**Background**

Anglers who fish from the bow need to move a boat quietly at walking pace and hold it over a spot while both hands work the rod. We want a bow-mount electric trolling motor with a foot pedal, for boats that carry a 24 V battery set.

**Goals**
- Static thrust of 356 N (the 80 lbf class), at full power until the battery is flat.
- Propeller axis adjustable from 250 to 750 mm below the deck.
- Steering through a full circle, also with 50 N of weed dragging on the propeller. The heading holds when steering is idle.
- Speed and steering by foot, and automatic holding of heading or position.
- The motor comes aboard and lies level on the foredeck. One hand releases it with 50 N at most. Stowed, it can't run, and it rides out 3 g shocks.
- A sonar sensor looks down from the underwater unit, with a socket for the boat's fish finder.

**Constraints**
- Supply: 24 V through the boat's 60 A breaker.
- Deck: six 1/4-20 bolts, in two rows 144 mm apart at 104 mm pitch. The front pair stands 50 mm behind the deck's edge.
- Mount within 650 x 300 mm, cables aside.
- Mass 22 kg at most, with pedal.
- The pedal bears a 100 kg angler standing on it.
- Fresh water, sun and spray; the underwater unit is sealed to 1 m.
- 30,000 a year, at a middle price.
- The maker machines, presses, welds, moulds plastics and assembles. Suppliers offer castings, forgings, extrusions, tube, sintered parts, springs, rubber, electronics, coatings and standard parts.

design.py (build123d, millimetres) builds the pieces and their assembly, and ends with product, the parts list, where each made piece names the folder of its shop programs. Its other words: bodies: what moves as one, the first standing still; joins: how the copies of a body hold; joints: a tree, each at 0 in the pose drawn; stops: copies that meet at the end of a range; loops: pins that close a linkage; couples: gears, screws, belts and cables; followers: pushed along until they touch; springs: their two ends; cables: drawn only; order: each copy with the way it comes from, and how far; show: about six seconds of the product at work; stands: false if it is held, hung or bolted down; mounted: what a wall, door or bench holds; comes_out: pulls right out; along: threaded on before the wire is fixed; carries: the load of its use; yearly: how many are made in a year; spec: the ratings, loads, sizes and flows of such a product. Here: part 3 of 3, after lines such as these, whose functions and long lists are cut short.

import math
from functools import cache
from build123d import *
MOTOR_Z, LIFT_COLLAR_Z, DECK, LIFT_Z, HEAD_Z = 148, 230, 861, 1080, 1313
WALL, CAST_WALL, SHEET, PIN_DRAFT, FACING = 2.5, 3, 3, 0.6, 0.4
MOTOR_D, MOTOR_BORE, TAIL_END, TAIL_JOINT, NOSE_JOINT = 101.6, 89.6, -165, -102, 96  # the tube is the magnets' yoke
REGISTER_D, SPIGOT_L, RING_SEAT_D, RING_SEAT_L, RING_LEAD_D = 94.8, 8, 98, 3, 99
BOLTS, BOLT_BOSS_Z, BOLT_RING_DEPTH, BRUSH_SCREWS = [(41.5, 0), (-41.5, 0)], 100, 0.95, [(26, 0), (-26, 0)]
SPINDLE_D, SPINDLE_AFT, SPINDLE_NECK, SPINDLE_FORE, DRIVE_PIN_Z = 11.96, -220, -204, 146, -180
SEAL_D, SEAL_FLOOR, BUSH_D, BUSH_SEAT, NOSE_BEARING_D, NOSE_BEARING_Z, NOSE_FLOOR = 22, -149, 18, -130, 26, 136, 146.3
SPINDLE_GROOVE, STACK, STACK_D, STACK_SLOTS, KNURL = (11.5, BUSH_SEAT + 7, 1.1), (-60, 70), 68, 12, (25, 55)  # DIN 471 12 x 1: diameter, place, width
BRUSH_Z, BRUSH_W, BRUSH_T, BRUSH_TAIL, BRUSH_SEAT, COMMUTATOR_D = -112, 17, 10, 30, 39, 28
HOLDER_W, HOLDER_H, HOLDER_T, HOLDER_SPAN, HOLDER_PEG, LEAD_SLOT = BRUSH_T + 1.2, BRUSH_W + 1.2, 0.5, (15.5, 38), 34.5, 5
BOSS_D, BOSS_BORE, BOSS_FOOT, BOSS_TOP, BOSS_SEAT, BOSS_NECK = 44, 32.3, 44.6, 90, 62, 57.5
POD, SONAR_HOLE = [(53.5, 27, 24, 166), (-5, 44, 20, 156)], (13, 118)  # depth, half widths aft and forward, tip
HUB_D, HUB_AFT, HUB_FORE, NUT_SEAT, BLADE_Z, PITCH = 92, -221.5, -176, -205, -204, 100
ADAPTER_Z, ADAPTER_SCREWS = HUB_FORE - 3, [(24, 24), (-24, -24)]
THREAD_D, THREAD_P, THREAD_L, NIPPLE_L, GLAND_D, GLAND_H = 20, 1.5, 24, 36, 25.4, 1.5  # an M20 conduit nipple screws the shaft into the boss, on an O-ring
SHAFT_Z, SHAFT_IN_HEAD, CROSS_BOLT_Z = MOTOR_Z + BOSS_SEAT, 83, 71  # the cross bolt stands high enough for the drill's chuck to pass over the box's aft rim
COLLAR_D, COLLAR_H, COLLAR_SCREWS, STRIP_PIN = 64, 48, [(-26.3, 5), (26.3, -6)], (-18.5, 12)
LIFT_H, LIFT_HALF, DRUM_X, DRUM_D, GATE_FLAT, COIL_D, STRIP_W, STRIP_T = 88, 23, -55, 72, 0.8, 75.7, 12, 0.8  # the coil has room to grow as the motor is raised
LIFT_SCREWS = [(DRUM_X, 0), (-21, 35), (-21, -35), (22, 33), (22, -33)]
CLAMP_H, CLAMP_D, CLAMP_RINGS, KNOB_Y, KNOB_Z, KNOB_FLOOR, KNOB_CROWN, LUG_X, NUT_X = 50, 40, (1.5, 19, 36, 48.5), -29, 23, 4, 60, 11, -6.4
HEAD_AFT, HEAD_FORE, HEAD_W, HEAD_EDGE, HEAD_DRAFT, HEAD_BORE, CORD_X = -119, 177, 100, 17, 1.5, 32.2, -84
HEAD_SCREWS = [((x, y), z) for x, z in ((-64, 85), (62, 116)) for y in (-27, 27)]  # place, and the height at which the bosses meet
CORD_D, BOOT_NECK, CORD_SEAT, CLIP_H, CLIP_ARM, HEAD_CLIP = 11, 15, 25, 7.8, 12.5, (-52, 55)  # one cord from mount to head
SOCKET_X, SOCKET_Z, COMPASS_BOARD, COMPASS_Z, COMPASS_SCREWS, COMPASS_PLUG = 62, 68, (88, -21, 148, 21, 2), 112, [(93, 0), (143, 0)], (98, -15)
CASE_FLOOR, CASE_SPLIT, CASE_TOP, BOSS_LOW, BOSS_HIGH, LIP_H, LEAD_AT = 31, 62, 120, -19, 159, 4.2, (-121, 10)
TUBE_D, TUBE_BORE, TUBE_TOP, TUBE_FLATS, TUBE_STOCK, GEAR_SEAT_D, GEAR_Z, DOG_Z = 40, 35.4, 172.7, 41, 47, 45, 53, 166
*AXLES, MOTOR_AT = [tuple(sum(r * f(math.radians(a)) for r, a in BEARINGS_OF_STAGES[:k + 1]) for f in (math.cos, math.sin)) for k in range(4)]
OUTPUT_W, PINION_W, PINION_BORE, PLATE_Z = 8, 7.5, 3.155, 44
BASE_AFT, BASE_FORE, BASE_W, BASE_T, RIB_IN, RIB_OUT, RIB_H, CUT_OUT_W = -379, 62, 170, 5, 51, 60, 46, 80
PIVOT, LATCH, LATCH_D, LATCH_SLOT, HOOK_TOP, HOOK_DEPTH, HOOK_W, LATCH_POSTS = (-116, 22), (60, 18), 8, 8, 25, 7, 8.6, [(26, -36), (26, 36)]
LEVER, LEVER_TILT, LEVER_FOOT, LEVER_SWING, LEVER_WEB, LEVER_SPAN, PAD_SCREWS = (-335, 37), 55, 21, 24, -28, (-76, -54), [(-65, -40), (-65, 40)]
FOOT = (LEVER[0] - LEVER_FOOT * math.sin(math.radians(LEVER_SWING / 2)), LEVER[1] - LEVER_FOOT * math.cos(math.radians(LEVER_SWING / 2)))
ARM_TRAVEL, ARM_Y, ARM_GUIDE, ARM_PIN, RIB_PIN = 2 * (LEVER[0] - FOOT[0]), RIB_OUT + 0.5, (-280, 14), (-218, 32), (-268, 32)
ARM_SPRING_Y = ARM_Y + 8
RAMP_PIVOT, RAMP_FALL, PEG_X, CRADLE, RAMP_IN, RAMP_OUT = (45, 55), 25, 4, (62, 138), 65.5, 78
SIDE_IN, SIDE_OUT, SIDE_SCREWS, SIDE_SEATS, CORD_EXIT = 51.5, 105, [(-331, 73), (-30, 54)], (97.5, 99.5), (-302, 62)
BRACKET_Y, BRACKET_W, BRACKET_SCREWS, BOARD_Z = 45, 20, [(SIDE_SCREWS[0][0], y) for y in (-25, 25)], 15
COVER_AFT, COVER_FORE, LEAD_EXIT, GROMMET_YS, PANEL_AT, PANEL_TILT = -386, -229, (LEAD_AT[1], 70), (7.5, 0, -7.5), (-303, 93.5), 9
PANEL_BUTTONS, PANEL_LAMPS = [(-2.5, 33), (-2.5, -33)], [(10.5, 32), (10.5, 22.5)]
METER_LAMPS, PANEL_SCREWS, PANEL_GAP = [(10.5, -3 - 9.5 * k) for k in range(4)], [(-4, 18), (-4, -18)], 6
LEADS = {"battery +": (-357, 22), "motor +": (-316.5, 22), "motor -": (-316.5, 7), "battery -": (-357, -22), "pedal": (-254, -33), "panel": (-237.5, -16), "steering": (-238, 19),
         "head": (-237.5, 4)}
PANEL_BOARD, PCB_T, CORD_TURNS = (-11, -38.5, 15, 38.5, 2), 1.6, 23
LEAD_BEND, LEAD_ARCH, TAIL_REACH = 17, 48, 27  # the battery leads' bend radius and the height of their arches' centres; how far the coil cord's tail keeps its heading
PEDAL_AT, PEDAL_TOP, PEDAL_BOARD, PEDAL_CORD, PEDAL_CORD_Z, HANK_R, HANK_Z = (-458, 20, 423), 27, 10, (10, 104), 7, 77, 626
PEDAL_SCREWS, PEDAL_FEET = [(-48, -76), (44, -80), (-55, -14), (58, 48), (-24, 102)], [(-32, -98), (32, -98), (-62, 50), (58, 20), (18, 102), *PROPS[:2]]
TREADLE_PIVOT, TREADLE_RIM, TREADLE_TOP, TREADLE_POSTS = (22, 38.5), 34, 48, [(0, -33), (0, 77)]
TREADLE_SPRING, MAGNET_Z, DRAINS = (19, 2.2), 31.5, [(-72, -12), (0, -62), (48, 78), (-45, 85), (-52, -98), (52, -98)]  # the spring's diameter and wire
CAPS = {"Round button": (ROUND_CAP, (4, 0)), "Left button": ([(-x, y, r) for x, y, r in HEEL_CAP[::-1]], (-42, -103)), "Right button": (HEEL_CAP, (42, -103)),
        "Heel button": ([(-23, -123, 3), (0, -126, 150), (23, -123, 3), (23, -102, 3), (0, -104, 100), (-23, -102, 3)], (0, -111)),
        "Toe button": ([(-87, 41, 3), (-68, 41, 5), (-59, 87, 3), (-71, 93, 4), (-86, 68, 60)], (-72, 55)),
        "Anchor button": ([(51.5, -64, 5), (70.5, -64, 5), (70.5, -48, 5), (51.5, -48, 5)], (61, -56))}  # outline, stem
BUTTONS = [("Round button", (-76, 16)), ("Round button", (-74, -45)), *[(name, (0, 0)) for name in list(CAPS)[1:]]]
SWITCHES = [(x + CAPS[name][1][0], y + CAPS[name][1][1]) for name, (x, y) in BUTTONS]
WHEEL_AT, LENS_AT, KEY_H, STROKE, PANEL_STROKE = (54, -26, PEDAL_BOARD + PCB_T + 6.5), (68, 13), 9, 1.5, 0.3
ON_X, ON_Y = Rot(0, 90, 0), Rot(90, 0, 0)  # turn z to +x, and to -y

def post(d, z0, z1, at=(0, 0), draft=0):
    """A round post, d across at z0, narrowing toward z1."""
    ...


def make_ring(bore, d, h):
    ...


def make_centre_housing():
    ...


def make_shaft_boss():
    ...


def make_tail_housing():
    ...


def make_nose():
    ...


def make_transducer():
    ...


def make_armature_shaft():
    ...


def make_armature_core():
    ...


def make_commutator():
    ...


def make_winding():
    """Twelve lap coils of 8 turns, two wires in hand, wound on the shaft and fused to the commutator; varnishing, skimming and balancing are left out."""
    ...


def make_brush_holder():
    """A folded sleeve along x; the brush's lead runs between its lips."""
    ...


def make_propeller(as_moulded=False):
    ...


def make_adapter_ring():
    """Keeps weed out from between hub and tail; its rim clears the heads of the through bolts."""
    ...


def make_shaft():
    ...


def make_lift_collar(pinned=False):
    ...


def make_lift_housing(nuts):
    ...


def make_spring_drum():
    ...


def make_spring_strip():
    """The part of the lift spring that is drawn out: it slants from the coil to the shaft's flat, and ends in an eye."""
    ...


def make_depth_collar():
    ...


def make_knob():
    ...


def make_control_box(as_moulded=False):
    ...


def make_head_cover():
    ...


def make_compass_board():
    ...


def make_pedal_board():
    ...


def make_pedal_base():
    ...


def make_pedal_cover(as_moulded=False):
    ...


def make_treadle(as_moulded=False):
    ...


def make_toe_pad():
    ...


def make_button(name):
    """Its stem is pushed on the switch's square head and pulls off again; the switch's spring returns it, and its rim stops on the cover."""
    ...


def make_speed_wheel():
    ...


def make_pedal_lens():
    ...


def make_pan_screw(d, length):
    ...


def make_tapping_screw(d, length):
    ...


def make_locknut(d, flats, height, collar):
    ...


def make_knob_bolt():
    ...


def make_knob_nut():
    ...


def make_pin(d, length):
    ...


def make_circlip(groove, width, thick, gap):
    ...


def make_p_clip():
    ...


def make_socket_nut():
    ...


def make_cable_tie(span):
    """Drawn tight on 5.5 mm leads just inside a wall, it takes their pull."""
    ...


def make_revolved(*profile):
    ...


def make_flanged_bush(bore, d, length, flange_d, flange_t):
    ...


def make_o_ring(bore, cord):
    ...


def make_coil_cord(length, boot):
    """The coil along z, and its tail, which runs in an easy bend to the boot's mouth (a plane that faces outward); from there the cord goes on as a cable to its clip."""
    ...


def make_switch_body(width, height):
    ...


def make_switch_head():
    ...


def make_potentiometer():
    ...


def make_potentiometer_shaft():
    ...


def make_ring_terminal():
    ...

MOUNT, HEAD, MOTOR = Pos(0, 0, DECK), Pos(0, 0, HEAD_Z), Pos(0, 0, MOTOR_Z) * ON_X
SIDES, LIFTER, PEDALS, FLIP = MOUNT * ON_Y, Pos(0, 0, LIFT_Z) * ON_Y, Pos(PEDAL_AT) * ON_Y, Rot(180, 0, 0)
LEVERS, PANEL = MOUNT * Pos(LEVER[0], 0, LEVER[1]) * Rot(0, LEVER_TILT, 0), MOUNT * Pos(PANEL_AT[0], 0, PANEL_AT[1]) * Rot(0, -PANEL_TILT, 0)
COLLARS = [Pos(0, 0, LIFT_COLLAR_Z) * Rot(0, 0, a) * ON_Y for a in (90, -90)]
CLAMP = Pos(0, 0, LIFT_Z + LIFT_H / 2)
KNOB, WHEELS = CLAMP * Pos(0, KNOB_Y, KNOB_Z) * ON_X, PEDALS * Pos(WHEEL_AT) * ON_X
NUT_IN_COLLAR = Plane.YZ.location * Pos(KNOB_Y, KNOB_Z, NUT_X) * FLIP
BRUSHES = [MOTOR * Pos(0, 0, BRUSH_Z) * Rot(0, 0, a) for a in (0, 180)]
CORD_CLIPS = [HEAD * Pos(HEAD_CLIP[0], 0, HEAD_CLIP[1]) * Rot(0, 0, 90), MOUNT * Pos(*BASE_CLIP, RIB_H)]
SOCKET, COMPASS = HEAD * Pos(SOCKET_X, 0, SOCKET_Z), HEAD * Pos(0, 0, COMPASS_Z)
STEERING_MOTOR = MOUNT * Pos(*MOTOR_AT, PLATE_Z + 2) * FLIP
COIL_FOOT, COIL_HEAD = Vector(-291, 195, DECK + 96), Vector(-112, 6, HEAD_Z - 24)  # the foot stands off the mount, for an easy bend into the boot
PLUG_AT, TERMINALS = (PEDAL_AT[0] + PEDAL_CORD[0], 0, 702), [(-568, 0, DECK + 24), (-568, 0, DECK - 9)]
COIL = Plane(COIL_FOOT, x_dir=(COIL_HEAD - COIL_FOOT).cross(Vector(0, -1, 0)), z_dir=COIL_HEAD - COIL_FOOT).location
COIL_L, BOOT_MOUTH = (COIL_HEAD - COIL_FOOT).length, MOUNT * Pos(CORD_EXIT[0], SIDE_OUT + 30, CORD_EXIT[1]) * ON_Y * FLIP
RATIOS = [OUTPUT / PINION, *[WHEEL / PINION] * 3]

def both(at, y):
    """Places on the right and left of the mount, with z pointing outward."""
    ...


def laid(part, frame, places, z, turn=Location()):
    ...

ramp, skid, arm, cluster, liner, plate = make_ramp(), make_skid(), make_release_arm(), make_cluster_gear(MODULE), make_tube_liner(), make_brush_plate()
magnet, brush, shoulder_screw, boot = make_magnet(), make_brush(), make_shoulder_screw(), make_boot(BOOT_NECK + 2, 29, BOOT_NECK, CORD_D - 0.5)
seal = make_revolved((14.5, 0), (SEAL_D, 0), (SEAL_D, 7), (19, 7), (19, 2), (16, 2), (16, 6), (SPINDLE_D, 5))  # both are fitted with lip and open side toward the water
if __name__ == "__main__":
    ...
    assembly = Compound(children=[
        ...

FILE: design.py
        *[MOUNT * Pos(x + 3, y, LATCH[1]) * ON_X * make_ring(8.6, 10.2, LATCH[0] - LATCH_D / 2 - x - 3) for x, y in LATCH_POSTS],  # Latch spring
        LIFTER * make_lift_housing(nuts=True),  # Right lift housing-1
        LIFTER * make_lift_housing(nuts=False),  # Left lift housing-1
        *laid(make_pan_screw(5, 45), LIFTER, LIFT_SCREWS, -18, FLIP),  # Lift screw
        *laid(make_locknut(5, 8, 4.7, 1.5), LIFTER, LIFT_SCREWS, 18),  # Lift nut
        LIFTER * Pos(DRUM_X, 0) * make_spring_drum(),  # Spring drum-1
        LIFTER * Pos(DRUM_X, 0, -STRIP_W / 2) * make_ring(DRUM_D - 0.08, COIL_D, STRIP_W),  # Lift spring coil-1
        LIFTER * make_spring_strip(),  # Lift spring strip-1
        Pos(0, 0, SHAFT_Z) * make_shaft(),  # Shaft-1
        Pos(0, 0, SHAFT_Z - GLAND_H / 2) * make_o_ring(21, 2),  # Shaft ring-1
        Pos(0, 0, MOTOR_Z + BOSS_FOOT + 3) * make_ring(14.5, THREAD_D, NIPPLE_L),  # Shaft nipple-1
        CLAMP * make_depth_collar(),  # Depth collar-1
        KNOB * Pos(0, 0, LUG_X + 1.6) * make_knob(),  # Knob-1
        KNOB * Pos(0, 0, LUG_X + 1.6 + KNOB_FLOOR) * make_knob_bolt(),  # Knob bolt-1
        KNOB * Pos(0, 0, LUG_X) * make_ring(8.4, 16, 1.6),  # Knob washer-1

        CLAMP * NUT_IN_COLLAR * make_knob_nut(),  # Knob nut-1
        COLLARS[0] * make_lift_collar(),  # Fore lift collar-1
        COLLARS[1] * make_lift_collar(pinned=True),  # Aft lift collar-1
        *[screw for half in COLLARS for screw in laid(make_tapping_screw(3.5, 16), half, COLLAR_SCREWS, 6)],  # Collar screw
        Pos(STRIP_PIN[0], 25, LIFT_COLLAR_Z + STRIP_PIN[1]) * ON_Y * make_pin(4, 50),  # Strip pin-1
        HEAD * make_control_box(),  # Control box-1
        HEAD * make_head_cover(),  # Head cover-1
        *[HEAD * Pos(*at, z - 3) * FLIP * make_tapping_screw(4.2, 16) for at, z in HEAD_SCREWS],  # Head screw
        HEAD * Pos(-19.1, 0, CROSS_BOLT_Z) * ON_X * FLIP * make_pan_screw(5, 45),  # Cross bolt-1
        HEAD * Pos(19.1, 0, CROSS_BOLT_Z) * ON_X * make_locknut(5, 8, 4.7, 1.5),  # Cross nut-1
        COMPASS * make_compass_board(),  # Compass board-1
        *laid(make_tapping_screw(2.9, 9.5), COMPASS, COMPASS_SCREWS, 0, FLIP),  # Compass screw
        SOCKET * make_revolved((0, -3.5), (8.4, -3.5), (8.4, 5), (12, 5), (12, -4), (20, -4), (20, 0), (16, 0), (16, 15), (7, 15), (7, 19), (0, 19)),  # Sonar socket-1
        SOCKET * Pos(0, 0, WALL) * make_socket_nut(),  # Sonar nut-1
        *[place * make_p_clip() for place in CORD_CLIPS],  # Cord clip
        CORD_CLIPS[0] * Pos(CLIP_ARM, 0, 1.6) * make_tapping_screw(4.2, 16),  # Head clip screw-1

        CORD_CLIPS[1] * Pos(CLIP_ARM, 0, 1.6) * make_pan_screw(4, 10),  # Base clip screw-1
        *[place * boot for place in (HEAD * Pos(CORD_X, 0, CORD_SEAT) * FLIP, both(CORD_EXIT, SIDE_OUT)[1])],  # Cord boot
        COIL * make_coil_cord(COIL_L, Plane(COIL.inverse() * BOOT_MOUTH)),  # Coil cord-1
        MOTOR * make_centre_housing(),  # Centre housing-1
        Pos(0, 0, MOTOR_Z) * make_shaft_boss(),  # Shaft boss-1
        *[MOTOR * Rot(0, 0, a) * magnet for a in (30, 210)],  # Magnet
        MOTOR * make_tail_housing(),  # Tail housing-1
        MOTOR * make_nose(),  # Nose-1
        MOTOR * make_transducer(),  # Transducer-1
        *[MOTOR * Pos(0, 0, z) * make_o_ring(94, 2) for z in (TAIL_JOINT + RING_SEAT_L / 2, NOSE_JOINT - RING_SEAT_L / 2)],  # Housing ring
        *laid(make_pan_screw(5, 275), MOTOR, BOLTS, TAIL_END, FLIP),  # Through bolt
        *laid(make_o_ring(4.8, 1.2), MOTOR, BOLTS, TAIL_END + BOLT_RING_DEPTH / 2),  # Bolt ring
        *[MOTOR * Pos(0, 0, SEAL_FLOOR + 0.2 - depth) * FLIP * seal for depth in (0, 7)],  # Shaft seal

        MOTOR * Pos(0, 0, BUSH_SEAT) * make_flanged_bush(12, BUSH_D + 0.04, 20, 24, 3),  # Tail bush-1
        MOTOR * Pos(0, 0, BUSH_SEAT + 3) * make_ring(12.2, 24, 2),  # Nylon thrust washer-1
        MOTOR * Pos(0, 0, BUSH_SEAT + 5) * make_ring(12.2, 24, 2),  # Steel thrust washer-1
        *[BRUSHES[0] * turn * plate for turn in (Location(), FLIP)],  # Brush plate
        *laid(make_tapping_screw(4.2, 32), BRUSHES[0], BRUSH_SCREWS, HOLDER_H / 2 + WALL),  # Brush screw
        *[place * Pos(0, 0, -HOLDER_H / 2) * Rot(0, 0, 90) * make_brush_holder() for place in BRUSHES],  # Brush holder
        *[place * brush for place in BRUSHES],  # Brush
        *[place * Pos(0, BRUSH_SEAT, 0) * ON_Y * make_ring(7.8, 9, BRUSH_SEAT - BRUSH_TAIL) for place in BRUSHES],  # Brush spring
        MOTOR * make_armature_shaft(),  # Armature shaft-1
        MOTOR * make_armature_core(),  # Armature core-1
        MOTOR * make_commutator(),  # Commutator-1
        MOTOR * make_winding(),  # Armature winding-1
        MOTOR * Pos(0, 0, SPINDLE_GROOVE[1]) * make_circlip(SPINDLE_GROOVE[0], 1.8, 1, 3.3),  # Armature clip-1
        MOTOR * Pos(0, 0, NOSE_BEARING_Z) * make_ring(15.3, NOSE_BEARING_D, 8),  # Nose bearing outer-1
        MOTOR * Pos(0, 0, NOSE_BEARING_Z) * make_ring(10, 15.1, 8),  # Nose bearing inner-1
        MOTOR * Pos(0, 0, NOSE_BEARING_Z + 8) * make_ring(19, NOSE_BEARING_D - 0.1, 1),  # Thrust spacer-1
        *[MOTOR * Pos(0, 0, NOSE_FLOOR - 0.65) * turn * make_revolved((14.3, 0), (25.7, 0.25), (25.7, 0.65), (14.3, 0.4)) for turn in (Location(), FLIP)],  # Disc spring
        MOTOR * Pos(0, 0, DRIVE_PIN_Z) * ON_X * Pos(0, 0, -13) * make_pin(4, 26),  # Drive pin-1
        MOTOR * make_propeller(),  # Propeller-1
        MOTOR * make_adapter_ring(),  # Adapter ring-1
        *laid(make_tapping_screw(2.9, 9.5), MOTOR, ADAPTER_SCREWS, ADAPTER_Z + WALL),  # Adapter screw
        MOTOR * Pos(0, 0, NUT_SEAT - 2) * make_ring(10.5, 20, 2),  # Propeller washer-1
        MOTOR * Pos(0, 0, NUT_SEAT - 2) * FLIP * make_locknut(10, 16, 8.4, 3),  # Propeller nut-1
        *[Pos(at) * Rot(90, 0, 0) * make_ring_terminal() for at in TERMINALS],  # Battery terminal
        Pos(PLUG_AT) * make_revolved((5.5, 0), (8, 0), (12, 6), (12, 17), (14, 17), (14, 28), (12, 28), (12, 40), (8, 46), (5.5, 46)),  # Pedal plug-1
        PEDALS * make_pedal_base(),  # Pedal base-1
        PEDALS * make_pedal_cover(),  # Pedal cover-1
        PEDALS * Pos(0, 0, PEDAL_BOARD) * make_pedal_board(),  # Pedal board-1
        *laid(make_tapping_screw(3.5, 16), PEDALS, PEDAL_SCREWS, PEDAL_BOARD - 2.5, FLIP),  # Pedal screw
        *laid(make_revolved((0, 0), (16, 0), (13.4, -3), (0, -3)), PEDALS, PEDAL_FEET, 0),  # Pedal foot
        PEDALS * make_treadle(),  # Treadle-1
        PEDALS * Pos(0, 0, TREADLE_TOP) * make_toe_pad(),  # Toe pad-1
        *[PEDALS * Pos(x, *TREADLE_PIVOT) * ON_X * make_pin(4.04, 10) for x in (-45, 35)],  # Treadle pin
        *laid(make_ring(TREADLE_SPRING[0] - 2 * TREADLE_SPRING[1], TREADLE_SPRING[0], TREADLE_TOP - 3 - PEDAL_TOP), PEDALS, TREADLE_POSTS, PEDAL_TOP),  # Treadle spring
        *laid(post(8, 0, 3), PEDALS, TREADLE_POSTS, MAGNET_Z),  # Treadle magnet
        *laid(make_switch_body(12, 7), PEDALS, SWITCHES, PEDAL_BOARD + PCB_T),  # Pedal switch
        *laid(make_switch_head(), PEDALS, SWITCHES, PEDAL_BOARD + PCB_T),  # Switch head
        *laid(make_button("Round button"), PEDALS, [at for _, at in BUTTONS[:2]], 0),  # Round button
        PEDALS * make_button("Left button"),  # Left button-1
        PEDALS * make_button("Right button"),  # Right button-1
        PEDALS * make_button("Heel button"),  # Heel button-1
        PEDALS * make_button("Toe button"),  # Toe button-1
        PEDALS * make_button("Anchor button"),  # Anchor button-1
        WHEELS * make_potentiometer(),  # Potentiometer-1
        WHEELS * make_potentiometer_shaft(),  # Potentiometer shaft-1
        WHEELS * make_speed_wheel(),  # Speed wheel-1
        PEDALS * Pos(*LENS_AT, PEDAL_TOP) * make_pedal_lens(),  # Pedal lens-1
        PEDALS * Pos(PEDAL_CORD[0], 122, PEDAL_CORD_Z) * ON_Y * make_cable_tie(0),  # Cord tie-1
    ])


def copies(name, count):
    return [f"{name}-{k + 1}" for k in range(count)]


def ones(*names):
    return [name + "-1" for name in names]


def point(frame, *at):
    return list((frame * Pos(at)).position)


def way(frame, *along):
    return list(Vector(point(frame, *along)) - frame.position)


def made(material, finish, *names, **more):
    return {name: {"folder": name.lower().replace(" ", "_"), "material": material, "finish": finish, **more} for name in names}


def bought(what, material, finish, *names, **more):
    return {name: {"bought": what, "material": material, "finish": finish, **more} for name in names}


def put(names, side, travel=40, **more):
    """Steps of assembly: each copy comes from that side."""
    return [{"put": [name], "from": side, "travel": travel, **more} for name in ([names] if isinstance(names, str) else names)]


def put_unit(names, side, travel=20):
    return [{"put": names, "from": side, "travel": travel}]


def put_pairs(names, travel=40):
    """Right and left copies, which come from outside."""
    return [step for k, name in enumerate(names) for step in put(name, LEFT if k % 2 else RIGHT, travel)]


def group(name, first, *steps):
    return [{"group": name, "steps": [{"put": [first]}, *sum(steps, [])]}]


def hinge(name, on, at, axis, **more):
    return {"name": name, "type": "hinge", "on": on, "moves": name, "at": at, "axis": axis, **more}


def slide(name, on, at, axis, travel, start=0, **more):
    return {**hinge(name, on, at, axis, **more), "type": "slide", "range": [start, travel]}


def cable(d, finish, *stops):
    return {"d": d, "finish": finish, "through": [list(stop) for stop in stops]}


def board_pad(lead, aside=0):
    x, y = LEADS[lead]
    return point(MOUNT, x, y + aside, BOARD_Z + PCB_T)


def through_grommet(y):
    return [("frame", [x, y, DECK + BASE_T + 5.1], FORE) for x in (COVER_AFT - 8, COVER_AFT + 10)]


def arch_to_pad(y, lead):
    """A battery lead rises through the board's notch, arches outward and comes back down on its pad."""
    (x, pad_y), foot, top = LEADS[lead], BOARD_Z + PCB_T, LEAD_ARCH + LEAD_BEND
    side = math.copysign(1, pad_y)
    wide = y + 2 * side * LEAD_BEND
    lean = 2 * math.atan2(pad_y - wide, LEAD_ARCH - foot)
    stops = [(y, BASE_T + 24, UP), (y, LEAD_ARCH, UP), ((y + wide) / 2, top, [0, side, 0]), (wide, LEAD_ARCH, DOWN),
             ((wide + pad_y) / 2, (LEAD_ARCH + foot) / 2, [0, math.sin(lean), -math.cos(lean)]), (pad_y, foot, DOWN)]
    return [("frame", point(MOUNT, x, across_y, z), heading) for across_y, z, heading in stops]


def cord_end(k, aside=0, rise=0, reach=10):
    """Where the coil cord's jacket ends behind a clip: 0 in the head, 1 in the mount."""
    return ("frame" if k else "depth", point(CORD_CLIPS[k], aside, -reach, CLIP_H + rise), way(CORD_CLIPS[k], 0, -1, 0))


def down_the_shaft(x, y):
    """Past the cross bolt, through the nipple and past the upper through bolt."""
    return [("depth", point(HEAD, x, y, SHAFT_IN_HEAD + 2), DOWN), *[("depth", [k * x, k * y, SHAFT_Z + z], DOWN) for k, z in ((0.7, THREAD_L), (0.7, -10), (1, -19))]]


UP, DOWN, FORE, AFT, LEFT, RIGHT = [0, 0, 1], [0, 0, -1], [1, 0, 0], [-1, 0, 0], [0, 1, 0], [0, -1, 0]
DARK, GREY, PALE, PAINTED = "#77787b plastic", "#a2a3a6 plastic", "#cfd0d2 plastic", "#cfd0d2 paint"
STAINLESS = {"Bracket screw": "ISO7045 M5x8", "Bracket nut": "CLINCH M6", "Board screw": "ISO7045 M3x16", "Panel screw": "TAPPING 2.2x6.5", "Pad screw": "TAPPING 4.2x16",
             "Pivot clip": "DIN6799 8", "Skid screw": "ISO7045 M5x12", "Ramp screw": "TAPPING 4.8x19", "Aft side screw": "ISO7045 M6x60", "Fore side screw": "TAPPING 6.3x19",
             "Case screw": "ISO7045 M4x20", "Latch clip": "DIN6799 6", "Lift screw": "ISO7045 M5x45", "Lift nut": "ISO7040 M5", "Knob bolt": "ISO4017 M8x30",
             "Knob nut": "ISO4032 M8", "Collar screw": "TAPPING 3.5x16", "Head screw": "TAPPING 4.2x16", "Cross bolt": "ISO7045 M5x45", "Cross nut": "ISO7040 M5",
             "Drive pin": "ISO2338 4x26", "Propeller washer": "ISO7089 M10", "Propeller nut": "ISO7040 M10", "Adapter screw": "TAPPING 2.9x9.5",
             "Pedal screw": "TAPPING 3.5x16", "Compass screw": "TAPPING 2.9x9.5", "Head clip screw": "TAPPING 4.2x16", "Base clip screw": "ISO7045 M4x10"}  # screws in tapped metal have a locking patch
STANDARD = {"Gear axle": "ISO2338 6x80", "Plate screw": "TAPPING 3.5x9.5", "Motor screw": "ISO7045 M3x5", "Knob washer": "NYLON M8", "Brush screw": "TAPPING 4.2x32",
            "Nose bearing outer": "BEARING 6000", "Nose bearing inner": "BEARING 6000", "Pedal foot": "FOOT 16x3", "Treadle magnet": "MAGNET 8x3", "Tube ring": "ORING 39.5x3",
            "Housing ring": "ORING 94x2", "Bolt ring": "ORING 4.8x1.2", "Shaft ring": "ORING 21x2", "Plate dowel": "ISO2338 4x10"}
BUTTON_COPIES = [*copies("Round button", 2), *ones(*list(CAPS)[1:])]
GEARS = ["Output gear-1", "Final cluster-1", *copies("Cluster gear", 2), "Pinion-1"]
GEAR_BODIES = ["steer", "gear 3", "gear 2", "gear 1", "pinion"]
DEPTH_TRAVEL, COLLAR_TRAVEL = DECK + BOSS_LOW - LIP_H - LIFT_COLLAR_Z - COLLAR_H / 2, HEAD_Z - CLAMP.position.Z - CLAMP_H
STOWED = DECK + PIVOT[1] - (CRADLE[0] - PIVOT[0]) - MOTOR_Z
SIGNAL_CORES = [("red rubber", -3), ("black rubber", -1), ("white rubber", 1), ("grey rubber", 3)]  # supply, ground and the link both ways; each with its pin's place
PRESSED, LOOSENED = {"lever": LEVER_SWING}, {"knob": 360}
HANK = [("pedal", [PLUG_AT[0] + HANK_R - r * math.cos(a), k / 4, HANK_Z - r * math.sin(a)], [math.sin(a), 0, -math.cos(a)])
        for k in range(20) for r, a in [(HANK_R - 1.45 * k, k * math.pi / 2)]]

product = {
    "name": "Bow-mount electric trolling motor, 24 V",
    "yearly": 30000,
    "pieces": {
        **made("aluminium 6063-T6", "aluminium", "Base", "Output tube", "Heat sink"),
        **made("aluminium A380", PAINTED, "Steering base", "Steering cover", "Tail housing", "Nose"),
        **made("mild steel S235", PAINTED, "Centre housing", "Shaft boss"),
        **made("brass C260", "brass", "Brush holder"),
        **made("steel DC01", "zinc steel", "Bracket", "Motor plate"),
        **made("structural steel S355", "zinc steel", "Lever", "Release arm"),
        **made("stainless steel 304", "stainless steel", "Pivot pin", "Armature shaft", "Arm spring", "Latch spring", "Brush spring", "Treadle spring"),
        **made("stainless steel 420", "stainless steel", "Latch pin"),
        **made("sintered steel", "steel", "Output gear", "Final cluster", "Cluster gear", "Pinion"),
        **made("aluminium 6061-T6", "aluminium", "Shaft"),
        **made("PA6-GF30", DARK, "Right ramp", "Left ramp", "Treadle"),
        **made("PA6-GF30", GREY, "Right skid", "Left skid", "Right lift housing", "Left lift housing", "Propeller", "Adapter ring"),
        **made("PA6-GF30", PALE, "Depth collar", "Knob", "Fore lift collar", "Aft lift collar"),
        **made("PPS-GF40", "black plastic", "Brush plate"),
        **made("acetal (POM)", DARK, "Spring drum", "Tube liner"),
        **made("ASA", DARK, "Right side plate", "Left side plate", "Centre cover", "Toe button", "Pedal base"),
        **made("ASA", "#8f9093 plastic", "Pedal cover"),
        **made("ASA", GREY, "Control box", "Head cover"),
        **made("ASA", PALE, "Lever pad", "Speed wheel", "Round button", "Left button", "Right button", "Heel button", "Anchor button"),
        **made("ASA", "black plastic", "Indicator panel"),
        **made("PC", PALE, "Pedal lens"),
        **made("PET", "clear", "Panel membrane", flexible=True),
        **made("rubber EPDM", "black rubber", "Case gasket", "Toe pad", "Lead grommet"),
        **made("FR4", "green", "Control board", "Panel board", "Pedal board", "Compass board"),  # the firmware is left out
        **{name: {"bought": size, "material": "stainless steel", "finish": "stainless steel"} for name, size in STAINLESS.items()},
        **{name: {"bought": size} for name, size in STANDARD.items()},
        **bought("shoulder screw DIN 923 M6 x 4", "stainless steel", "stainless steel", "Shoulder screw", threads=[{"male": True, "d": 6, "pitch": 1, "from": [0, 0, 0], "to": [0, 0, -9]}]),
        **bought("grooved pin with neck DIN 1469, 4 x 12", "stainless steel", "stainless steel", "Arm pin"),
        **bought("grooved pin with neck DIN 1469, 4 x 20", "stainless steel", "stainless steel", "Rib pin"),
        **bought("grooved pin ISO 8740, 4 x 50", "stainless steel", "stainless steel", "Strip pin"),
        **bought("grooved pin ISO 8740, 4 x 10", "stainless steel", "stainless steel", "Treadle pin"),
        **bought("dowel sleeve 4.3 x 6 x 8", "stainless steel", "stainless steel", "Dowel sleeve"),
        **bought("shaft circlip DIN 471 45 x 1.75, groove 42.5 x 1.85", "spring steel", "blackened steel", "Gear clip", flexible=True),
        **bought("shaft circlip DIN 471 12 x 1, groove 11.5 x 1.1", "spring steel", "blackened steel", "Armature clip", flexible=True),
        **bought("P-clip 10 mm, band 9 wide, rubber-lined steel, M4", "stainless steel", "stainless steel", "Cord clip"),
        **bought("sealed sonar socket, 4 pins, M16 panel thread", "brass, nickel plated", "nickel", "Sonar socket", grams=21,
                 threads=[{"male": True, "d": 16, "pitch": 1.5, "from": [0, 0, 0], "to": [0, 0, 15]}]),
        **bought("locknut M16 x 1.5", "brass, nickel plated", "nickel", "Sonar nut", threads=[{"male": False, "d": 16, "pitch": 1.5, "from": [0, 0, 0], "to": [0, 0, 3]}]),
        **bought("conduit nipple M20 x 1.5 x 36", "stainless steel", "stainless steel", "Shaft nipple", threads=[{"male": True, "d": THREAD_D, "pitch": THREAD_P, "from": [0, 0, 0], "to": [0, 0, NIPPLE_L]}]),
        **bought("nylon cable tie, 3.6 wide", "PA6", "black plastic", "Lead tie", "Cord tie"),
        **bought("self-adhesive thermal gap pad 48 x 42 x 1.25, 3 W/mK", "silicone", "grey rubber", "Thermal pad"),
        **bought("large washer ISO 7093 M5", "stainless steel", "stainless steel", "Ramp washer"),
        **bought("spacer sleeve 3.2 x 6 x 10", "aluminium", "aluminium", "Board spacer"),
        **bought("spacer sleeve 6.2 x 9 x 40", "PA6", "white plastic", "Gear spacer"),
        **bought("flanged plain bush 10 x 12 x 7", "acetal", "black plastic", "Pivot bush"),
        **bought("sealed ball bearing 6908-2RS, 40 x 62 x 12", "bearing steel", "steel", "Tube bearing outer", "Tube bearing inner"),
        **bought("steering motor, brushed DC in a 540 can, 24 V 40 W", "steel", "zinc steel", "Steering motor", grams=158,
                 threads=[{"male": False, "d": 3, "pitch": 0.5, "from": [x, 0, 0], "to": [x, 0, -3]} for x in (-12.5, 12.5)]),
        **bought("steering motor, brushed DC in a 540 can, 24 V 40 W", "steel", "steel", "Steering motor shaft"),
        **bought("constant-force spring 12 x 0.8 x 1400, 48 N", "stainless steel", "stainless steel", "Lift spring coil"),
        **bought("constant-force spring 12 x 0.8 x 1400, 48 N", "stainless steel", "stainless steel", "Lift spring strip", flexible=True),
        **bought("through bolt M5 x 275, pan head", "stainless steel", "stainless steel", "Through bolt", threads=[{"male": True, "d": 5, "pitch": 0.8, "from": [0, 0, -250], "to": [0, 0, -275]}]),
        **bought("shim ring 42 x 52 x 0.3, DIN 988", "steel", "steel", "Tube shim"),

        **bought("shim ring 19 x 26 x 1, DIN 988", "steel", "steel", "Thrust spacer"),
        **bought("rotor lamination stack 68 x 130, 12 slots", "electrical steel", "steel", "Armature core", grams=2100),
        **bought("moulded commutator 28 mm, 12 bars, 60 A", "copper", "copper", "Commutator", grams=90),
        **bought("enamelled copper wire 1.4 mm, class 200", "copper", "copper", "Armature winding", grams=1170),
        **bought("ferrite arc magnet 89.5 x 70 x 140", "ferrite", "black", "Magnet", grams=560),
        **bought("copper-graphite brush 10 x 17 x 17 with lead, 60 A", "carbon graphite", "black", "Brush"),
        **bought("rotary shaft seal 12 x 22 x 7, type A, nbr", "rubber", "black rubber", "Shaft seal"),
        **bought("flanged sintered bush 12 x 18 x 20, flange 24 x 3", "sintered bronze", "brass", "Tail bush"),
        **bought("thrust washer 12.2 x 24 x 2, filled nylon", "PA6", "white plastic", "Nylon thrust washer"),
        **bought("thrust washer 12.2 x 24 x 2, hardened", "steel", "steel", "Steel thrust washer"),
        **bought("disc spring for ball bearings, series K, 25.7 x 14.3 x 0.4, 0.9 high, 63 N", "spring steel", "steel", "Disc spring", flexible=True),
        **bought("sonar transducer 83/200 kHz, potted", "epoxy", PALE, "Transducer"),
        **bought("coil cord 11 mm, 2 x 10 AWG and 4 x 24 AWG, 24 V 60 A", "TPU", PALE, "Coil cord", flexible=True),
        **bought("ribbed strain relief for a 15 mm hole, 11 mm cable", "rubber", GREY, "Cord boot"),
        **bought("sealing grommet for a 7 mm hole, 5 mm cable, 12 mm wall", "rubber", GREY, "Lead boot"),
        **bought("sealing grommet for a 7 mm hole, 5 mm cable, 2.5 mm wall", "rubber", GREY, "Cover grommet"),
        **bought("crimp ring terminal M8, 10 AWG", "copper, tinned", "tin", "Battery terminal"),
        **bought("sealed in-line plug and socket, 4 pins", "PA6", GREY, "Pedal plug"),
        **bought("sealed key switch 12 x 12 with square head, 5 N, makes at 1 mm of 2 mm travel", "PA6", "black plastic", "Pedal switch", "Switch head"),
        **bought("tactile switch 6 x 6 with round cap, 1.6 N", "PA6", "black plastic", "Panel switch", "Panel button"),
        **bought("green LED 5 mm, 10 mA", "epoxy", "clear", "Panel lamp"),
        **bought("red bar LED 3.4 x 6.4, 10 mA", "epoxy", "red plastic", "Meter lamp"),
        **bought("sealed PCB potentiometer 9 mm, IP67 with shaft seal, horizontal, 10k linear, D shaft 20", "zinc steel", "zinc steel", "Potentiometer", "Potentiometer shaft"),
    },

    "bodies": {
        "frame": ["Base-1"],
        "lever": [*ones("Lever", "Lever pad"), *copies("Pad screw", 2)],
        **{f"arm {k}": [f"Release arm-{k}", f"Arm pin-{k}"] for k in (1, 2)},
        "ramp 1": ["Right ramp-1"], "ramp 2": ["Left ramp-1"],
        "tilt": [*ones("Steering base", "Steering cover", "Case gasket", "Motor plate", "Steering motor", "Lead boot"), *copies("Case screw", 4), *copies("Dowel sleeve", 4),
                 *copies("Gear axle", 3), *copies("Gear spacer", 3),
                 *[c for name in ("Pivot bush", "Tube bearing outer", "Tube ring", "Tube shim", "Plate screw", "Plate dowel", "Motor screw", "Latch spring") for c in copies(name, 2)]],
        "latch": ["Latch pin-1", *copies("Latch clip", 2)],
        "steer": [*ones("Output tube", "Output gear", "Gear clip", "Right lift housing", "Left lift housing"), *copies("Tube liner", 2), *copies("Tube bearing inner", 2),
                  *copies("Lift screw", 5), *copies("Lift nut", 5)],
        **{body: [gear] for body, gear in zip(GEAR_BODIES[1:4], GEARS[1:4])},
        "pinion": ones("Pinion", "Steering motor shaft"),
        "drum": ones("Spring drum", "Lift spring coil"),
        "depth": [*ones("Shaft", "Fore lift collar", "Aft lift collar", "Strip pin", "Lift spring strip", "Control box", "Head cover", "Cross bolt", "Cross nut", "Cord boot", "Centre housing",
                        "Shaft boss", "Tail housing", "Nose", "Transducer", "Tail bush", "Nose bearing outer", "Nylon thrust washer", "Thrust spacer", "Shaft ring", "Shaft nipple", "Compass board",
                        "Sonar socket", "Sonar nut", "Cord clip", "Head clip screw"), *copies("Collar screw", 4), *copies("Head screw", 4),
                  *[c for name in ("Magnet", "Housing ring", "Through bolt", "Bolt ring", "Shaft seal", "Brush plate", "Brush screw", "Brush holder", "Brush spring", "Disc spring", "Compass screw")
                    for c in copies(name, 2)]],
        **{f"brush {k}": [f"Brush-{k}"] for k in (1, 2)},
        "collar": ones("Depth collar", "Knob nut", "Knob washer"),
        "knob": ones("Knob", "Knob bolt"),
        "propeller": [*ones("Armature shaft", "Armature core", "Commutator", "Armature winding", "Armature clip", "Steel thrust washer", "Nose bearing inner", "Drive pin", "Propeller",
                            "Adapter ring", "Propeller washer", "Propeller nut"), *copies("Adapter screw", 2)],
        "pedal": [*ones("Pedal base", "Pedal cover", "Pedal board", "Potentiometer", "Pedal lens", "Cord tie"), *copies("Pedal screw", 5), *copies("Pedal foot", 7),
                  *copies("Treadle pin", 2), *copies("Treadle spring", 2), *copies("Pedal switch", 7)],
        "treadle": [*ones("Treadle", "Toe pad"), *copies("Treadle magnet", 2)],
        "speed": ones("Speed wheel", "Potentiometer shaft"),
        **{f"button {k + 1}": [cap, f"Switch head-{k + 1}"] for k, cap in enumerate(BUTTON_COPIES)},
        **{f"panel button {k}": [f"Panel button-{k}"] for k in (1, 2)},
    },
    "joins": [[a, b, how] for how, pairs in {
        "weld": [("Shaft boss-1", "Centre housing-1")],  # MIG, all round
        "glue": [("Shaft-1", "Shaft boss-1"), ("Transducer-1", "Nose-1"),  # epoxy locks the shaft's thread with the flat aft, and fills the hole round the sonar's lead
                 ("Indicator panel-1", "Centre cover-1"), ("Panel membrane-1", "Indicator panel-1"), ("Heat sink-1", "Base-1"), ("Thermal pad-1", "Heat sink-1"),
                 ("Toe pad-1", "Treadle-1"), ("Speed wheel-1", "Potentiometer shaft-1"), ("Pedal lens-1", "Pedal cover-1"),
                 *[(c, host + "-1") for name, count, host in (("Magnet", 2, "Centre housing"), ("Treadle magnet", 2, "Treadle"), ("Pedal foot", 7, "Pedal base")) for c in copies(name, count)]],
        "solder": [*[(c, "Pedal board-1") for c in [*copies("Pedal switch", 7), "Potentiometer-1"]],
                   *[(c, "Panel board-1") for c in copies("Panel switch", 2) + copies("Panel lamp", 2) + copies("Meter lamp", 4)]],
        "snap": [("Cord boot-1", "Control box-1"), ("Cord boot-2", "Left side plate-1"), ("Lead boot-1", "Steering cover-1"), ("Cover grommet-1", "Centre cover-1")],
        "tie": [("Armature winding-1", "Armature core-1")],
        "overmould": [("Knob-1", "Knob bolt-1"), ("Depth collar-1", "Knob nut-1")],
        "press": [("Lift spring coil-1", "Spring drum-1"),  # it is wound on and grips by its own curl
                  *zip(BUTTON_COPIES, copies("Switch head", 7)), ("Commutator-1", "Armature shaft-1"),
                  ("Armature core-1", "Armature shaft-1"), ("Drive pin-1", "Armature shaft-1"), ("Nose bearing inner-1", "Armature shaft-1"), ("Tail bush-1", "Tail housing-1"),
                  ("Pinion-1", "Steering motor shaft-1"), ("Strip pin-1", "Aft lift collar-1"), ("Tube bearing outer-1", "Steering base-1"), ("Tube bearing outer-2", "Steering cover-1"),
                  *zip(copies("Arm pin", 2), copies("Release arm", 2)), *[(c, "Steering base-1") for c in copies("Gear axle", 3)],
                  *[(c, host + "-1") for name, host in (("Shaft seal", "Tail housing"), ("Plate dowel", "Steering base"), ("Rib pin", "Base"), ("Bracket nut", "Bracket"),
                                                        ("Pivot bush", "Steering base"), ("Treadle pin", "Pedal cover")) for c in copies(name, 2)]],
    }.items() for a, b in pairs],
    "joints": [
        hinge("lever", "frame", point(LEVERS, 0, 0, 0), RIGHT, range=[0, LEVER_SWING], holds_by=ones("Lever", "Release arm")),  # the sprung arms press on its feet and hold it up
        *[slide(f"arm {k}", "frame", point(place, 0, 0, 0), FORE, ARM_TRAVEL) for k, place in enumerate(both(ARM_GUIDE, ARM_Y), 1)],
        *[hinge(f"ramp {k}", "frame", point(place, 0, 0, 0), LEFT, range=[0, RAMP_FALL], after=PRESSED, holds_by=[ramp, f"Release arm-{k}"])
          for k, place, ramp in zip((1, 2), both(RAMP_PIVOT, RAMP_OUT), ones("Right ramp", "Left ramp"))],
        hinge("tilt", "frame", point(SIDES, *PIVOT, 0), RIGHT, range=[0, 90], after={**PRESSED, "steer": 90}),
        {**slide("latch", "tilt", point(SIDES, *LATCH, 0), FORE, LATCH_SLOT), "type": "turn-slide", "about": LEFT},
        hinge("steer", "tilt", point(MOUNT, 0, 0, GEAR_Z), UP),  # the idle motor brakes it through 352:1; the coil cord allows about a turn each way
        *[hinge(body, "tilt", point(MOUNT, *at, PLATE_Z), UP) for body, at in zip(GEAR_BODIES[1:], [*AXLES, MOTOR_AT])],
        hinge("drum", "steer", point(LIFTER, DRUM_X, 0, 0), RIGHT),
        slide("depth", "steer", point(MOUNT, 0, 0, GEAR_Z), UP, DEPTH_TRAVEL, -COLLAR_TRAVEL, after={"steer": 90, "collar": COLLAR_TRAVEL}),  # across, the propeller passes the base
        slide("collar", "depth", point(CLAMP, 0, 0, 0), UP, COLLAR_TRAVEL, -DEPTH_TRAVEL, after={**LOOSENED, "steer": 90, "depth": DEPTH_TRAVEL}, holds_by=ones("Depth collar", "Shaft")),
        {**hinge("knob", "collar", point(KNOB, 0, 0, 0), FORE, range=[0, 2160]), "type": "screw", "pitch": 1.25, "comes_out": True},
        hinge("propeller", "depth", point(MOTOR, 0, 0, 0), AFT),
        *[slide(f"brush {k}", "depth", point(place, 0, 20, 0), way(place, 0, 1, 0), 3) for k, place in enumerate(BRUSHES, 1)],
        {"name": "pedal", "type": "cord", "on": "frame", "moves": "pedal", "at": list(PLUG_AT), "axis": DOWN, "range": [0, 290]},
        hinge("treadle", "pedal", point(PEDALS, 0, *TREADLE_PIVOT), AFT, range=[-3.4, 4.2]),
        hinge("speed", "pedal", point(WHEELS, 0, 0, 0), AFT, range=[-150, 150]),
        *[slide(f"button {k}", "pedal", point(PEDALS, *at, PEDAL_TOP), LEFT, STROKE) for k, at in enumerate(SWITCHES, 1)],
        *[slide(f"panel button {k}", "frame", point(PANEL, *at, 0), way(PANEL, 0, 0, -1), PANEL_STROKE) for k, at in enumerate(PANEL_BUTTONS, 1)],
    ],
    "stops": [{"joint": joint, "at": at, "between": ones(*pair)} for joint, at, *pair in (
        ("tilt", 0, "Steering base", "Base"), ("tilt", 90, "Steering base", "Base"), ("depth", -COLLAR_TRAVEL, "Depth collar", "Right lift housing"),
        ("depth", DEPTH_TRAVEL, "Fore lift collar", "Steering base"))],
    "loops": [{"between": [f"arm {k}", "lever"], "type": "slot", "at": point(place, 0, 0, 0), "axis": LEFT, "along": UP} for k, place in enumerate(both(FOOT, ARM_Y + SHEET / 2), 1)],
    "couples": [*[{"follows": GEAR_BODIES[k + 1], "drive": GEAR_BODIES[k], "ratio": -ratio, "between": [GEARS[k + 1], GEARS[k]]} for k, ratio in enumerate(RATIOS)],
                {"follows": "drum", "drive": "depth", "between": ones("Lift spring coil", "Lift spring strip"), "friction": True}],  # coil and strip are one band, which winds on the drum
    "followers": [{"joint": "latch.slide", "between": ["Latch pin-1", *copies("Release arm", 2)], "toward": -1},
                  *[{"joint": f"brush {k}", "between": [f"Brush-{k}", "Commutator-1"], "toward": -1} for k in (1, 2)]],
    "springs": [
        *[{"copy": f"Arm spring-{k}", "from": ["frame", point(MOUNT, RIB_PIN[0] + 2, y, RIB_PIN[1])], "to": [f"arm {k}", point(MOUNT, ARM_PIN[0] - 2, y, ARM_PIN[1])]}
          for k, y in ((1, -ARM_SPRING_Y), (2, ARM_SPRING_Y))],
        *[{"copy": f"Latch spring-{k}", "from": ["tilt", point(MOUNT, x + 3, y, LATCH[1])], "to": ["latch", point(MOUNT, LATCH[0] - LATCH_D / 2, y, LATCH[1])]}
          for k, (x, y) in enumerate(LATCH_POSTS, 1)],
        *[{"copy": f"Brush spring-{k}", "from": ["depth", point(place, 0, BRUSH_SEAT, 0)], "to": [f"brush {k}", point(place, 0, BRUSH_TAIL, 0)]} for k, place in enumerate(BRUSHES, 1)],
        *[{"copy": f"Treadle spring-{k}", "from": ["pedal", point(PEDALS, *at, PEDAL_TOP)], "to": ["treadle", point(PEDALS, *at, TREADLE_TOP - 3)]} for k, at in enumerate(TREADLE_POSTS, 1)],
        {"copy": "Lift spring strip-1", "from": ["steer", [LIFT_SCREWS[2][0] + 4.8, 0, LIFT_Z + LIFT_SCREWS[2][1]]],
         "to": ["depth", [STRIP_PIN[0] + 2, 0, LIFT_COLLAR_Z + STRIP_PIN[1]]]},
        {"copy": "Coil cord-1", "from": ["frame", point(BOOT_MOUTH, 0, 0, 0)], "to": ["depth", list(COIL_HEAD)]},  # a cable that stretches and carries no load
    ],
    "cables": [  # the 60 A breaker in the plus lead is the boat's, at the battery
        *[cable(5.5, PALE, ("frame", [x + 13, 0, z], FORE), ("frame", [x + 36, 0, z], FORE), ("frame", [-500, y / 2, DECK + 10.5 - 5.5 * k], FORE), ("frame", [-425, y / 2, DECK + 10.5 - 5.5 * k], FORE), *through_grommet(y),
                *arch_to_pad(y, lead)) for k, ((x, _, z), y, lead) in enumerate(zip(TERMINALS, GROMMET_YS, ("battery +", "battery -")))],
        cable(5.5, PALE, ("frame", list(PLUG_AT), UP), ("frame", [PLUG_AT[0], 0, PLUG_AT[2] + 50], UP), ("frame", [PLUG_AT[0], -5, DECK - 35], UP), ("frame", [-420, GROMMET_YS[2], DECK + 3], FORE), *through_grommet(GROMMET_YS[2]),
              ("frame", [-357, -9, DECK + 32], UP), ("frame", [-325, -20, DECK + 62], FORE), ("frame", board_pad("pedal"), DOWN)),
        cable(5.5, PALE, ("frame", list(PLUG_AT), DOWN), *HANK, ("pedal", [PLUG_AT[0], 11, HANK_Z - 20], DOWN),
              *[("pedal", point(PEDALS, PEDAL_CORD[0], y, PEDAL_CORD_Z), DOWN) for y in (130, 116)], ("pedal", point(PEDALS, *PEDAL_CORD, PEDAL_BOARD), RIGHT)),
        cable(4, "black rubber", ("frame", board_pad("panel"), UP), ("frame", point(PANEL, 0, 0, -PANEL_GAP - PCB_T), UP)),
        cable(5, GREY, ("frame", board_pad("steering"), UP), *[("frame", point(MOUNT, COVER_FORE + s, *LEAD_EXIT), FORE) for s in (-6, 3)],
              *[("tilt", point(MOUNT, x, LEAD_AT[1], z), heading) for x, z, heading in ((-152, 118, UP), (-135, 134, FORE), (LEAD_AT[0], 121, DOWN), (LEAD_AT[0], 104, DOWN))]),
        *[cable(1.6, colour, ("tilt", point(MOUNT, *LEAD_AT, 104), DOWN), ("tilt", point(STEERING_MOTOR, x, 0, -56), DOWN)) for colour, x in (("red rubber", -11.8), ("black rubber", 11.8))],
        cable(CORD_D, PALE, *[("frame", point(BOOT_MOUTH, 0, 0, s), RIGHT) for s in (0, -35)], cord_end(1, reach=-6), cord_end(1)),
        cable(CORD_D, PALE, ("depth", point(COIL, 20, 0, COIL_L), way(COIL, 0, 1, 0)), *[("depth", point(HEAD, CORD_X, 0, CORD_SEAT + s), UP) for s in (-28, 8)], cord_end(0, reach=-6), cord_end(0)),
        *[cable(4.2, colour, cord_end(1, aside), ("frame", board_pad(lead), DOWN)) for colour, lead, aside in (("red rubber", "motor +", -2.2), ("black rubber", "motor -", 2.2))],
        *[cable(1.2, colour, cord_end(1, 0.6 * pin, 3.4), ("frame", board_pad("head", pin), DOWN)) for colour, pin in SIGNAL_CORES],
        *[cable(1.2, colour, cord_end(0, 0.6 * pin, 3.4), *[("depth", point(HEAD, x, COMPASS_PLUG[1] + 0.6 * pin, z), FORE) for x, z in ((0, 102), (70, 98))],
                ("depth", point(COMPASS, COMPASS_PLUG[0] + pin, COMPASS_PLUG[1], 0), UP)) for colour, pin in SIGNAL_CORES],
        *[cable(4.2, colour, cord_end(0, s * 2.2), ("depth", point(HEAD, -14, s * 5, SHAFT_IN_HEAD + 16), FORE), *down_the_shaft(0, s * 5), ("depth", point(MOTOR, -39, s * 9, -20), AFT), ("depth", point(MOTOR, -39, s * 9, -75), AFT),
                ("depth", point(place, 0, 27, 16), AFT), ("depth", point(place, 0, 27, BRUSH_W / 2), AFT)) for colour, s, place in zip(("red rubber", "black rubber"), (1, -1), BRUSHES)],
        cable(3, "grey rubber", ("depth", point(SOCKET, 0, 0, 19), UP), ("depth", point(HEAD, 32, 2, 109), AFT), *down_the_shaft(5, 4.4), ("depth", point(MOTOR, -39, 9, 25), FORE), ("depth", point(MOTOR, -34, 13, 90), FORE),
              ("depth", point(MOTOR, 20, *SONAR_HOLE), DOWN), ("depth", point(MOTOR, 46, *SONAR_HOLE), DOWN)),
    ],
    "order": [
        *group("armature", "Armature shaft-1", put("Armature core-1", FORE, 210), put("Commutator-1", AFT, 140), put("Armature winding-1", UP, in_place="wound"),
               put(ones("Armature clip", "Steel thrust washer"), AFT, 110), put_unit(ones("Nose bearing inner", "Nose bearing outer"), FORE)),
        *[step for k, place in enumerate(BRUSHES, 1) for step in group(f"brush {k}", f"Brush holder-{k}", put([f"Brush-{k}", f"Brush spring-{k}"], way(place, 0, 1, 0)))],
        *group("tail", "Tail housing-1", put("Tail bush-1", FORE, 70), put(copies("Shaft seal", 2), AFT, 25),
               put(["Nylon thrust washer-1", "Brush plate-1", "@brush 1", "@brush 2", "Brush plate-2", *copies("Brush screw", 2)], FORE, 50), put("@armature", FORE, 140),
               put("Housing ring-1", FORE, 280)),
        *group("nose", "Nose-1", put("Transducer-1", DOWN), put([*copies("Disc spring", 2), "Thrust spacer-1", "Housing ring-2"], AFT, 70)),
        *group("propeller", "Propeller-1", put(["Adapter ring-1", *copies("Adapter screw", 2)], FORE)),
        *group("lower unit", "Centre housing-1", put(ones("Shaft boss", "Shaft nipple", "Shaft ring", "Shaft"), UP, 60), put(copies("Magnet", 2), FORE, 170), put("@tail", AFT, 260),
               put("@nose", FORE, 70), put(copies("Bolt ring", 2) + copies("Through bolt", 2), AFT, 280), put("Drive pin-1", UP, 60), put(["@propeller", *ones("Propeller washer", "Propeller nut")], AFT, 70)),
        *group("tube", "Output tube-1", put(["Output gear-1", "Gear clip-1"], UP, 130), put("Tube liner-1", DOWN)),
        *group("steering cover", "Steering cover-1", put(["Tube ring-2", "Tube shim-2"], DOWN, 100), put_unit(["Tube bearing inner-2", "Tube bearing outer-2"], DOWN, 100)),
        *group("steering motor", "Motor plate-1", put_unit(ones("Steering motor", "Steering motor shaft"), UP), put([*copies("Motor screw", 2), "Pinion-1"], DOWN, 20)),
        *group("gearbox", "Steering base-1", put_pairs(copies("Pivot bush", 2)), put(ones("Tube ring", "Tube shim"), UP, 90), put_unit(ones("Tube bearing inner", "Tube bearing outer"), UP, 90),
               put([*copies("Gear axle", 3), *copies("Plate dowel", 2), *GEARS[3:0:-1], "@steering motor", *copies("Plate screw", 2), "@tube", *copies("Gear spacer", 3), *copies("Dowel sleeve", 4), "Case gasket-1",
                    "@steering cover", *copies("Case screw", 4), "Lead boot-1", "Tube liner-2"], UP, 130),
               put("Latch pin-1", RIGHT, 130), put("Latch clip-1", AFT, 12), put("Latch clip-2", AFT, 12), put(copies("Latch spring", 2), DOWN)),
        *group("panel board", "Panel board-1", *[put_unit([f"Panel switch-{k}", f"Panel button-{k}"], way(PANEL, 0, 0, 1)) for k in (1, 2)],
               put(copies("Panel lamp", 2) + copies("Meter lamp", 4), way(PANEL, 0, 0, 1))),
        *group("panel", "Indicator panel-1", put(["@panel board", *copies("Panel screw", 2)], way(PANEL, 0, 0, -1)), put("Panel membrane-1", way(PANEL, 0, 0, 1))),
        *group("control box", "Control box-1", put("Sonar socket-1", DOWN, 60), put("Sonar nut-1", UP)),
        *group("head cover", "Head cover-1", put(["Compass board-1", *copies("Compass screw", 2)], DOWN)),
        *group("lever", "Lever-1", put("Lever pad-1", way(LEVERS, 0, 0, 1)), put(copies("Pad screw", 2), way(LEVERS, 0, 0, -1))),
        *[step for k, side, hand in ((1, RIGHT, "Right"), (2, LEFT, "Left")) for step in group(f"arm {k}", f"Release arm-{k}", put(f"Arm pin-{k}", side))
          + group(f"skid {k}", f"{hand} skid-1", put([f"{hand} ramp-1", f"Ramp washer-{k}", f"Ramp screw-{k}"], [0, -side[1], 0]))],
        *group("drum", "Spring drum-1", put("Lift spring coil-1", RIGHT)),
        *group("knob", "Knob bolt-1", put("Knob-1", FORE)),  # not put on, but moulded round the bolt's head, as the depth collar is round its nut

        *group("bracket", "Bracket-1", put("Bracket nut-1", LEFT, 20), put("Bracket nut-2", RIGHT, 20)),
        *group("depth collar", "Knob nut-1", put("Depth collar-1", FORE), put(["Knob washer-1", "@knob"], FORE)),
        *group("pedal board", "Pedal board-1", *[put_unit([f"Pedal switch-{k}", f"Switch head-{k}"], RIGHT) for k in range(1, 8)],
               put_unit(ones("Potentiometer", "Potentiometer shaft"), RIGHT), put("Speed wheel-1", FORE)),
        *group("treadle", "Treadle-1", put("Toe pad-1", RIGHT), put(copies("Treadle magnet", 2), LEFT)),
        *group("pedal", "Pedal cover-1", put([*copies("Treadle spring", 2), "@treadle", "Pedal lens-1"], RIGHT), put("Treadle pin-1", AFT, 60), put("Treadle pin-2", FORE, 60),
               put(["@pedal board", "Cord tie-1", "Pedal base-1", *copies("Pedal screw", 5), *copies("Pedal foot", 7)], LEFT), put(BUTTON_COPIES, RIGHT)),
        {"put": ["Base-1"]},
        *put(["@bracket", *copies("Bracket screw", 2), "Heat sink-1", "Thermal pad-1", *copies("Board spacer", 6)], UP), {"put": ["Control board-1"], "path": [[0, 0, 10], [150, 0, 0]]},
        *put([*copies("Board screw", 6), "Lead grommet-1", "Lead tie-1", "Centre cover-1"], UP, 110), *put("Cover grommet-1", FORE, 20), *put("@panel", way(PANEL, 0, 0, 1)),
        *put(["Cord clip-2", "Base clip screw-1"], UP, 80),
        {"put": ["@gearbox"], "path": [[12, 0, 0], [0, 0, 120]]}, *put("Pivot pin-1", RIGHT, 160),
        *put_pairs(["@arm 1", "@arm 2", *copies("Rib pin", 2)]), *put("@lever", UP, 90), *put_pairs(copies("Shoulder screw", 4)), *put(copies("Pivot clip", 2), AFT, 20),
        *put_pairs([*copies("Arm spring", 2), "@skid 1", "@skid 2", *copies("Skid screw", 4), "Right side plate-1", "Left side plate-1", *copies("Aft side screw", 2), *copies("Fore side screw", 2)], 80),
        {"put": ["Lift spring strip-1"], "path": [[10, 0, 0], [0, 0, 880]]},  # its eye goes down the empty tube and hangs on a hook until it is pinned; the shaft then passes it on its flat
        *put("Left lift housing-1", LEFT), *put(["@drum", "Right lift housing-1", *copies("Lift nut", 5)], RIGHT), *put(copies("Lift screw", 5), LEFT, 60), *put("@lower unit", DOWN, 580),

        *put(["Aft lift collar-1"], AFT), *put(["Fore lift collar-1", *copies("Collar screw", 2)], FORE), *put(copies("Collar screw", 4)[2:], AFT), *put("Strip pin-1", RIGHT, 70),
        *put(["@depth collar", "@control box"], UP, 280), *put("Cross bolt-1", AFT, 150), {"put": ["Cross nut-1"], "path": [[10, 0, 0], [0, 0, 60]]},
        *put(["Cord clip-1", "Head clip screw-1", "@head cover"], UP, 70), *put([*copies("Head screw", 4), "Cord boot-1"], DOWN, 140), *put("Cord boot-2", LEFT), *put(["Coil cord-1"], LEFT, 80),
        *put(["Pedal plug-1", *copies("Battery terminal", 2), "@pedal"], RIGHT),
    ],
    "show": [
        {"move": {"button 2": STROKE, "speed": 120, "propeller": 1080}, "seconds": 1, "steady": True},
        {"move": {"button 2": 0, "treadle": 4, "steer": -45, "propeller": 2520}, "seconds": 1.2, "steady": True},
        {"move": {"treadle": -3, "steer": 90, "propeller": 3960}, "seconds": 1.5},
        {"move": {"treadle": 0, **PRESSED}, "seconds": 0.4},
        {"move": {"depth": 330, "ramp 1": RAMP_FALL, "ramp 2": RAMP_FALL}, "seconds": 0.8},
        {"move": {"tilt": 90}, "seconds": 1.3},
        *[{"move": {"depth": STOWED - short, "ramp 1": fall, "ramp 2": fall}, "seconds": 0.35} for short, fall in ((40, RAMP_FALL), (9, 7), (0, 0))],
        {"move": {"lever": 0}, "seconds": 0.3},
    ],
    "carries": [{"on": ["Propeller-1"], "newtons": 356, "way": FORE}],
    "spec": {"volts": 24, "watts": 1340, "size": [None, None, 1450], "grams": 18500, "loads": [{"joint": "lever", "newtons": 200}]},
    "stands": False,
    "mounted": ["Base-1"],  # by six 1/4-20 bolts through the deck
}
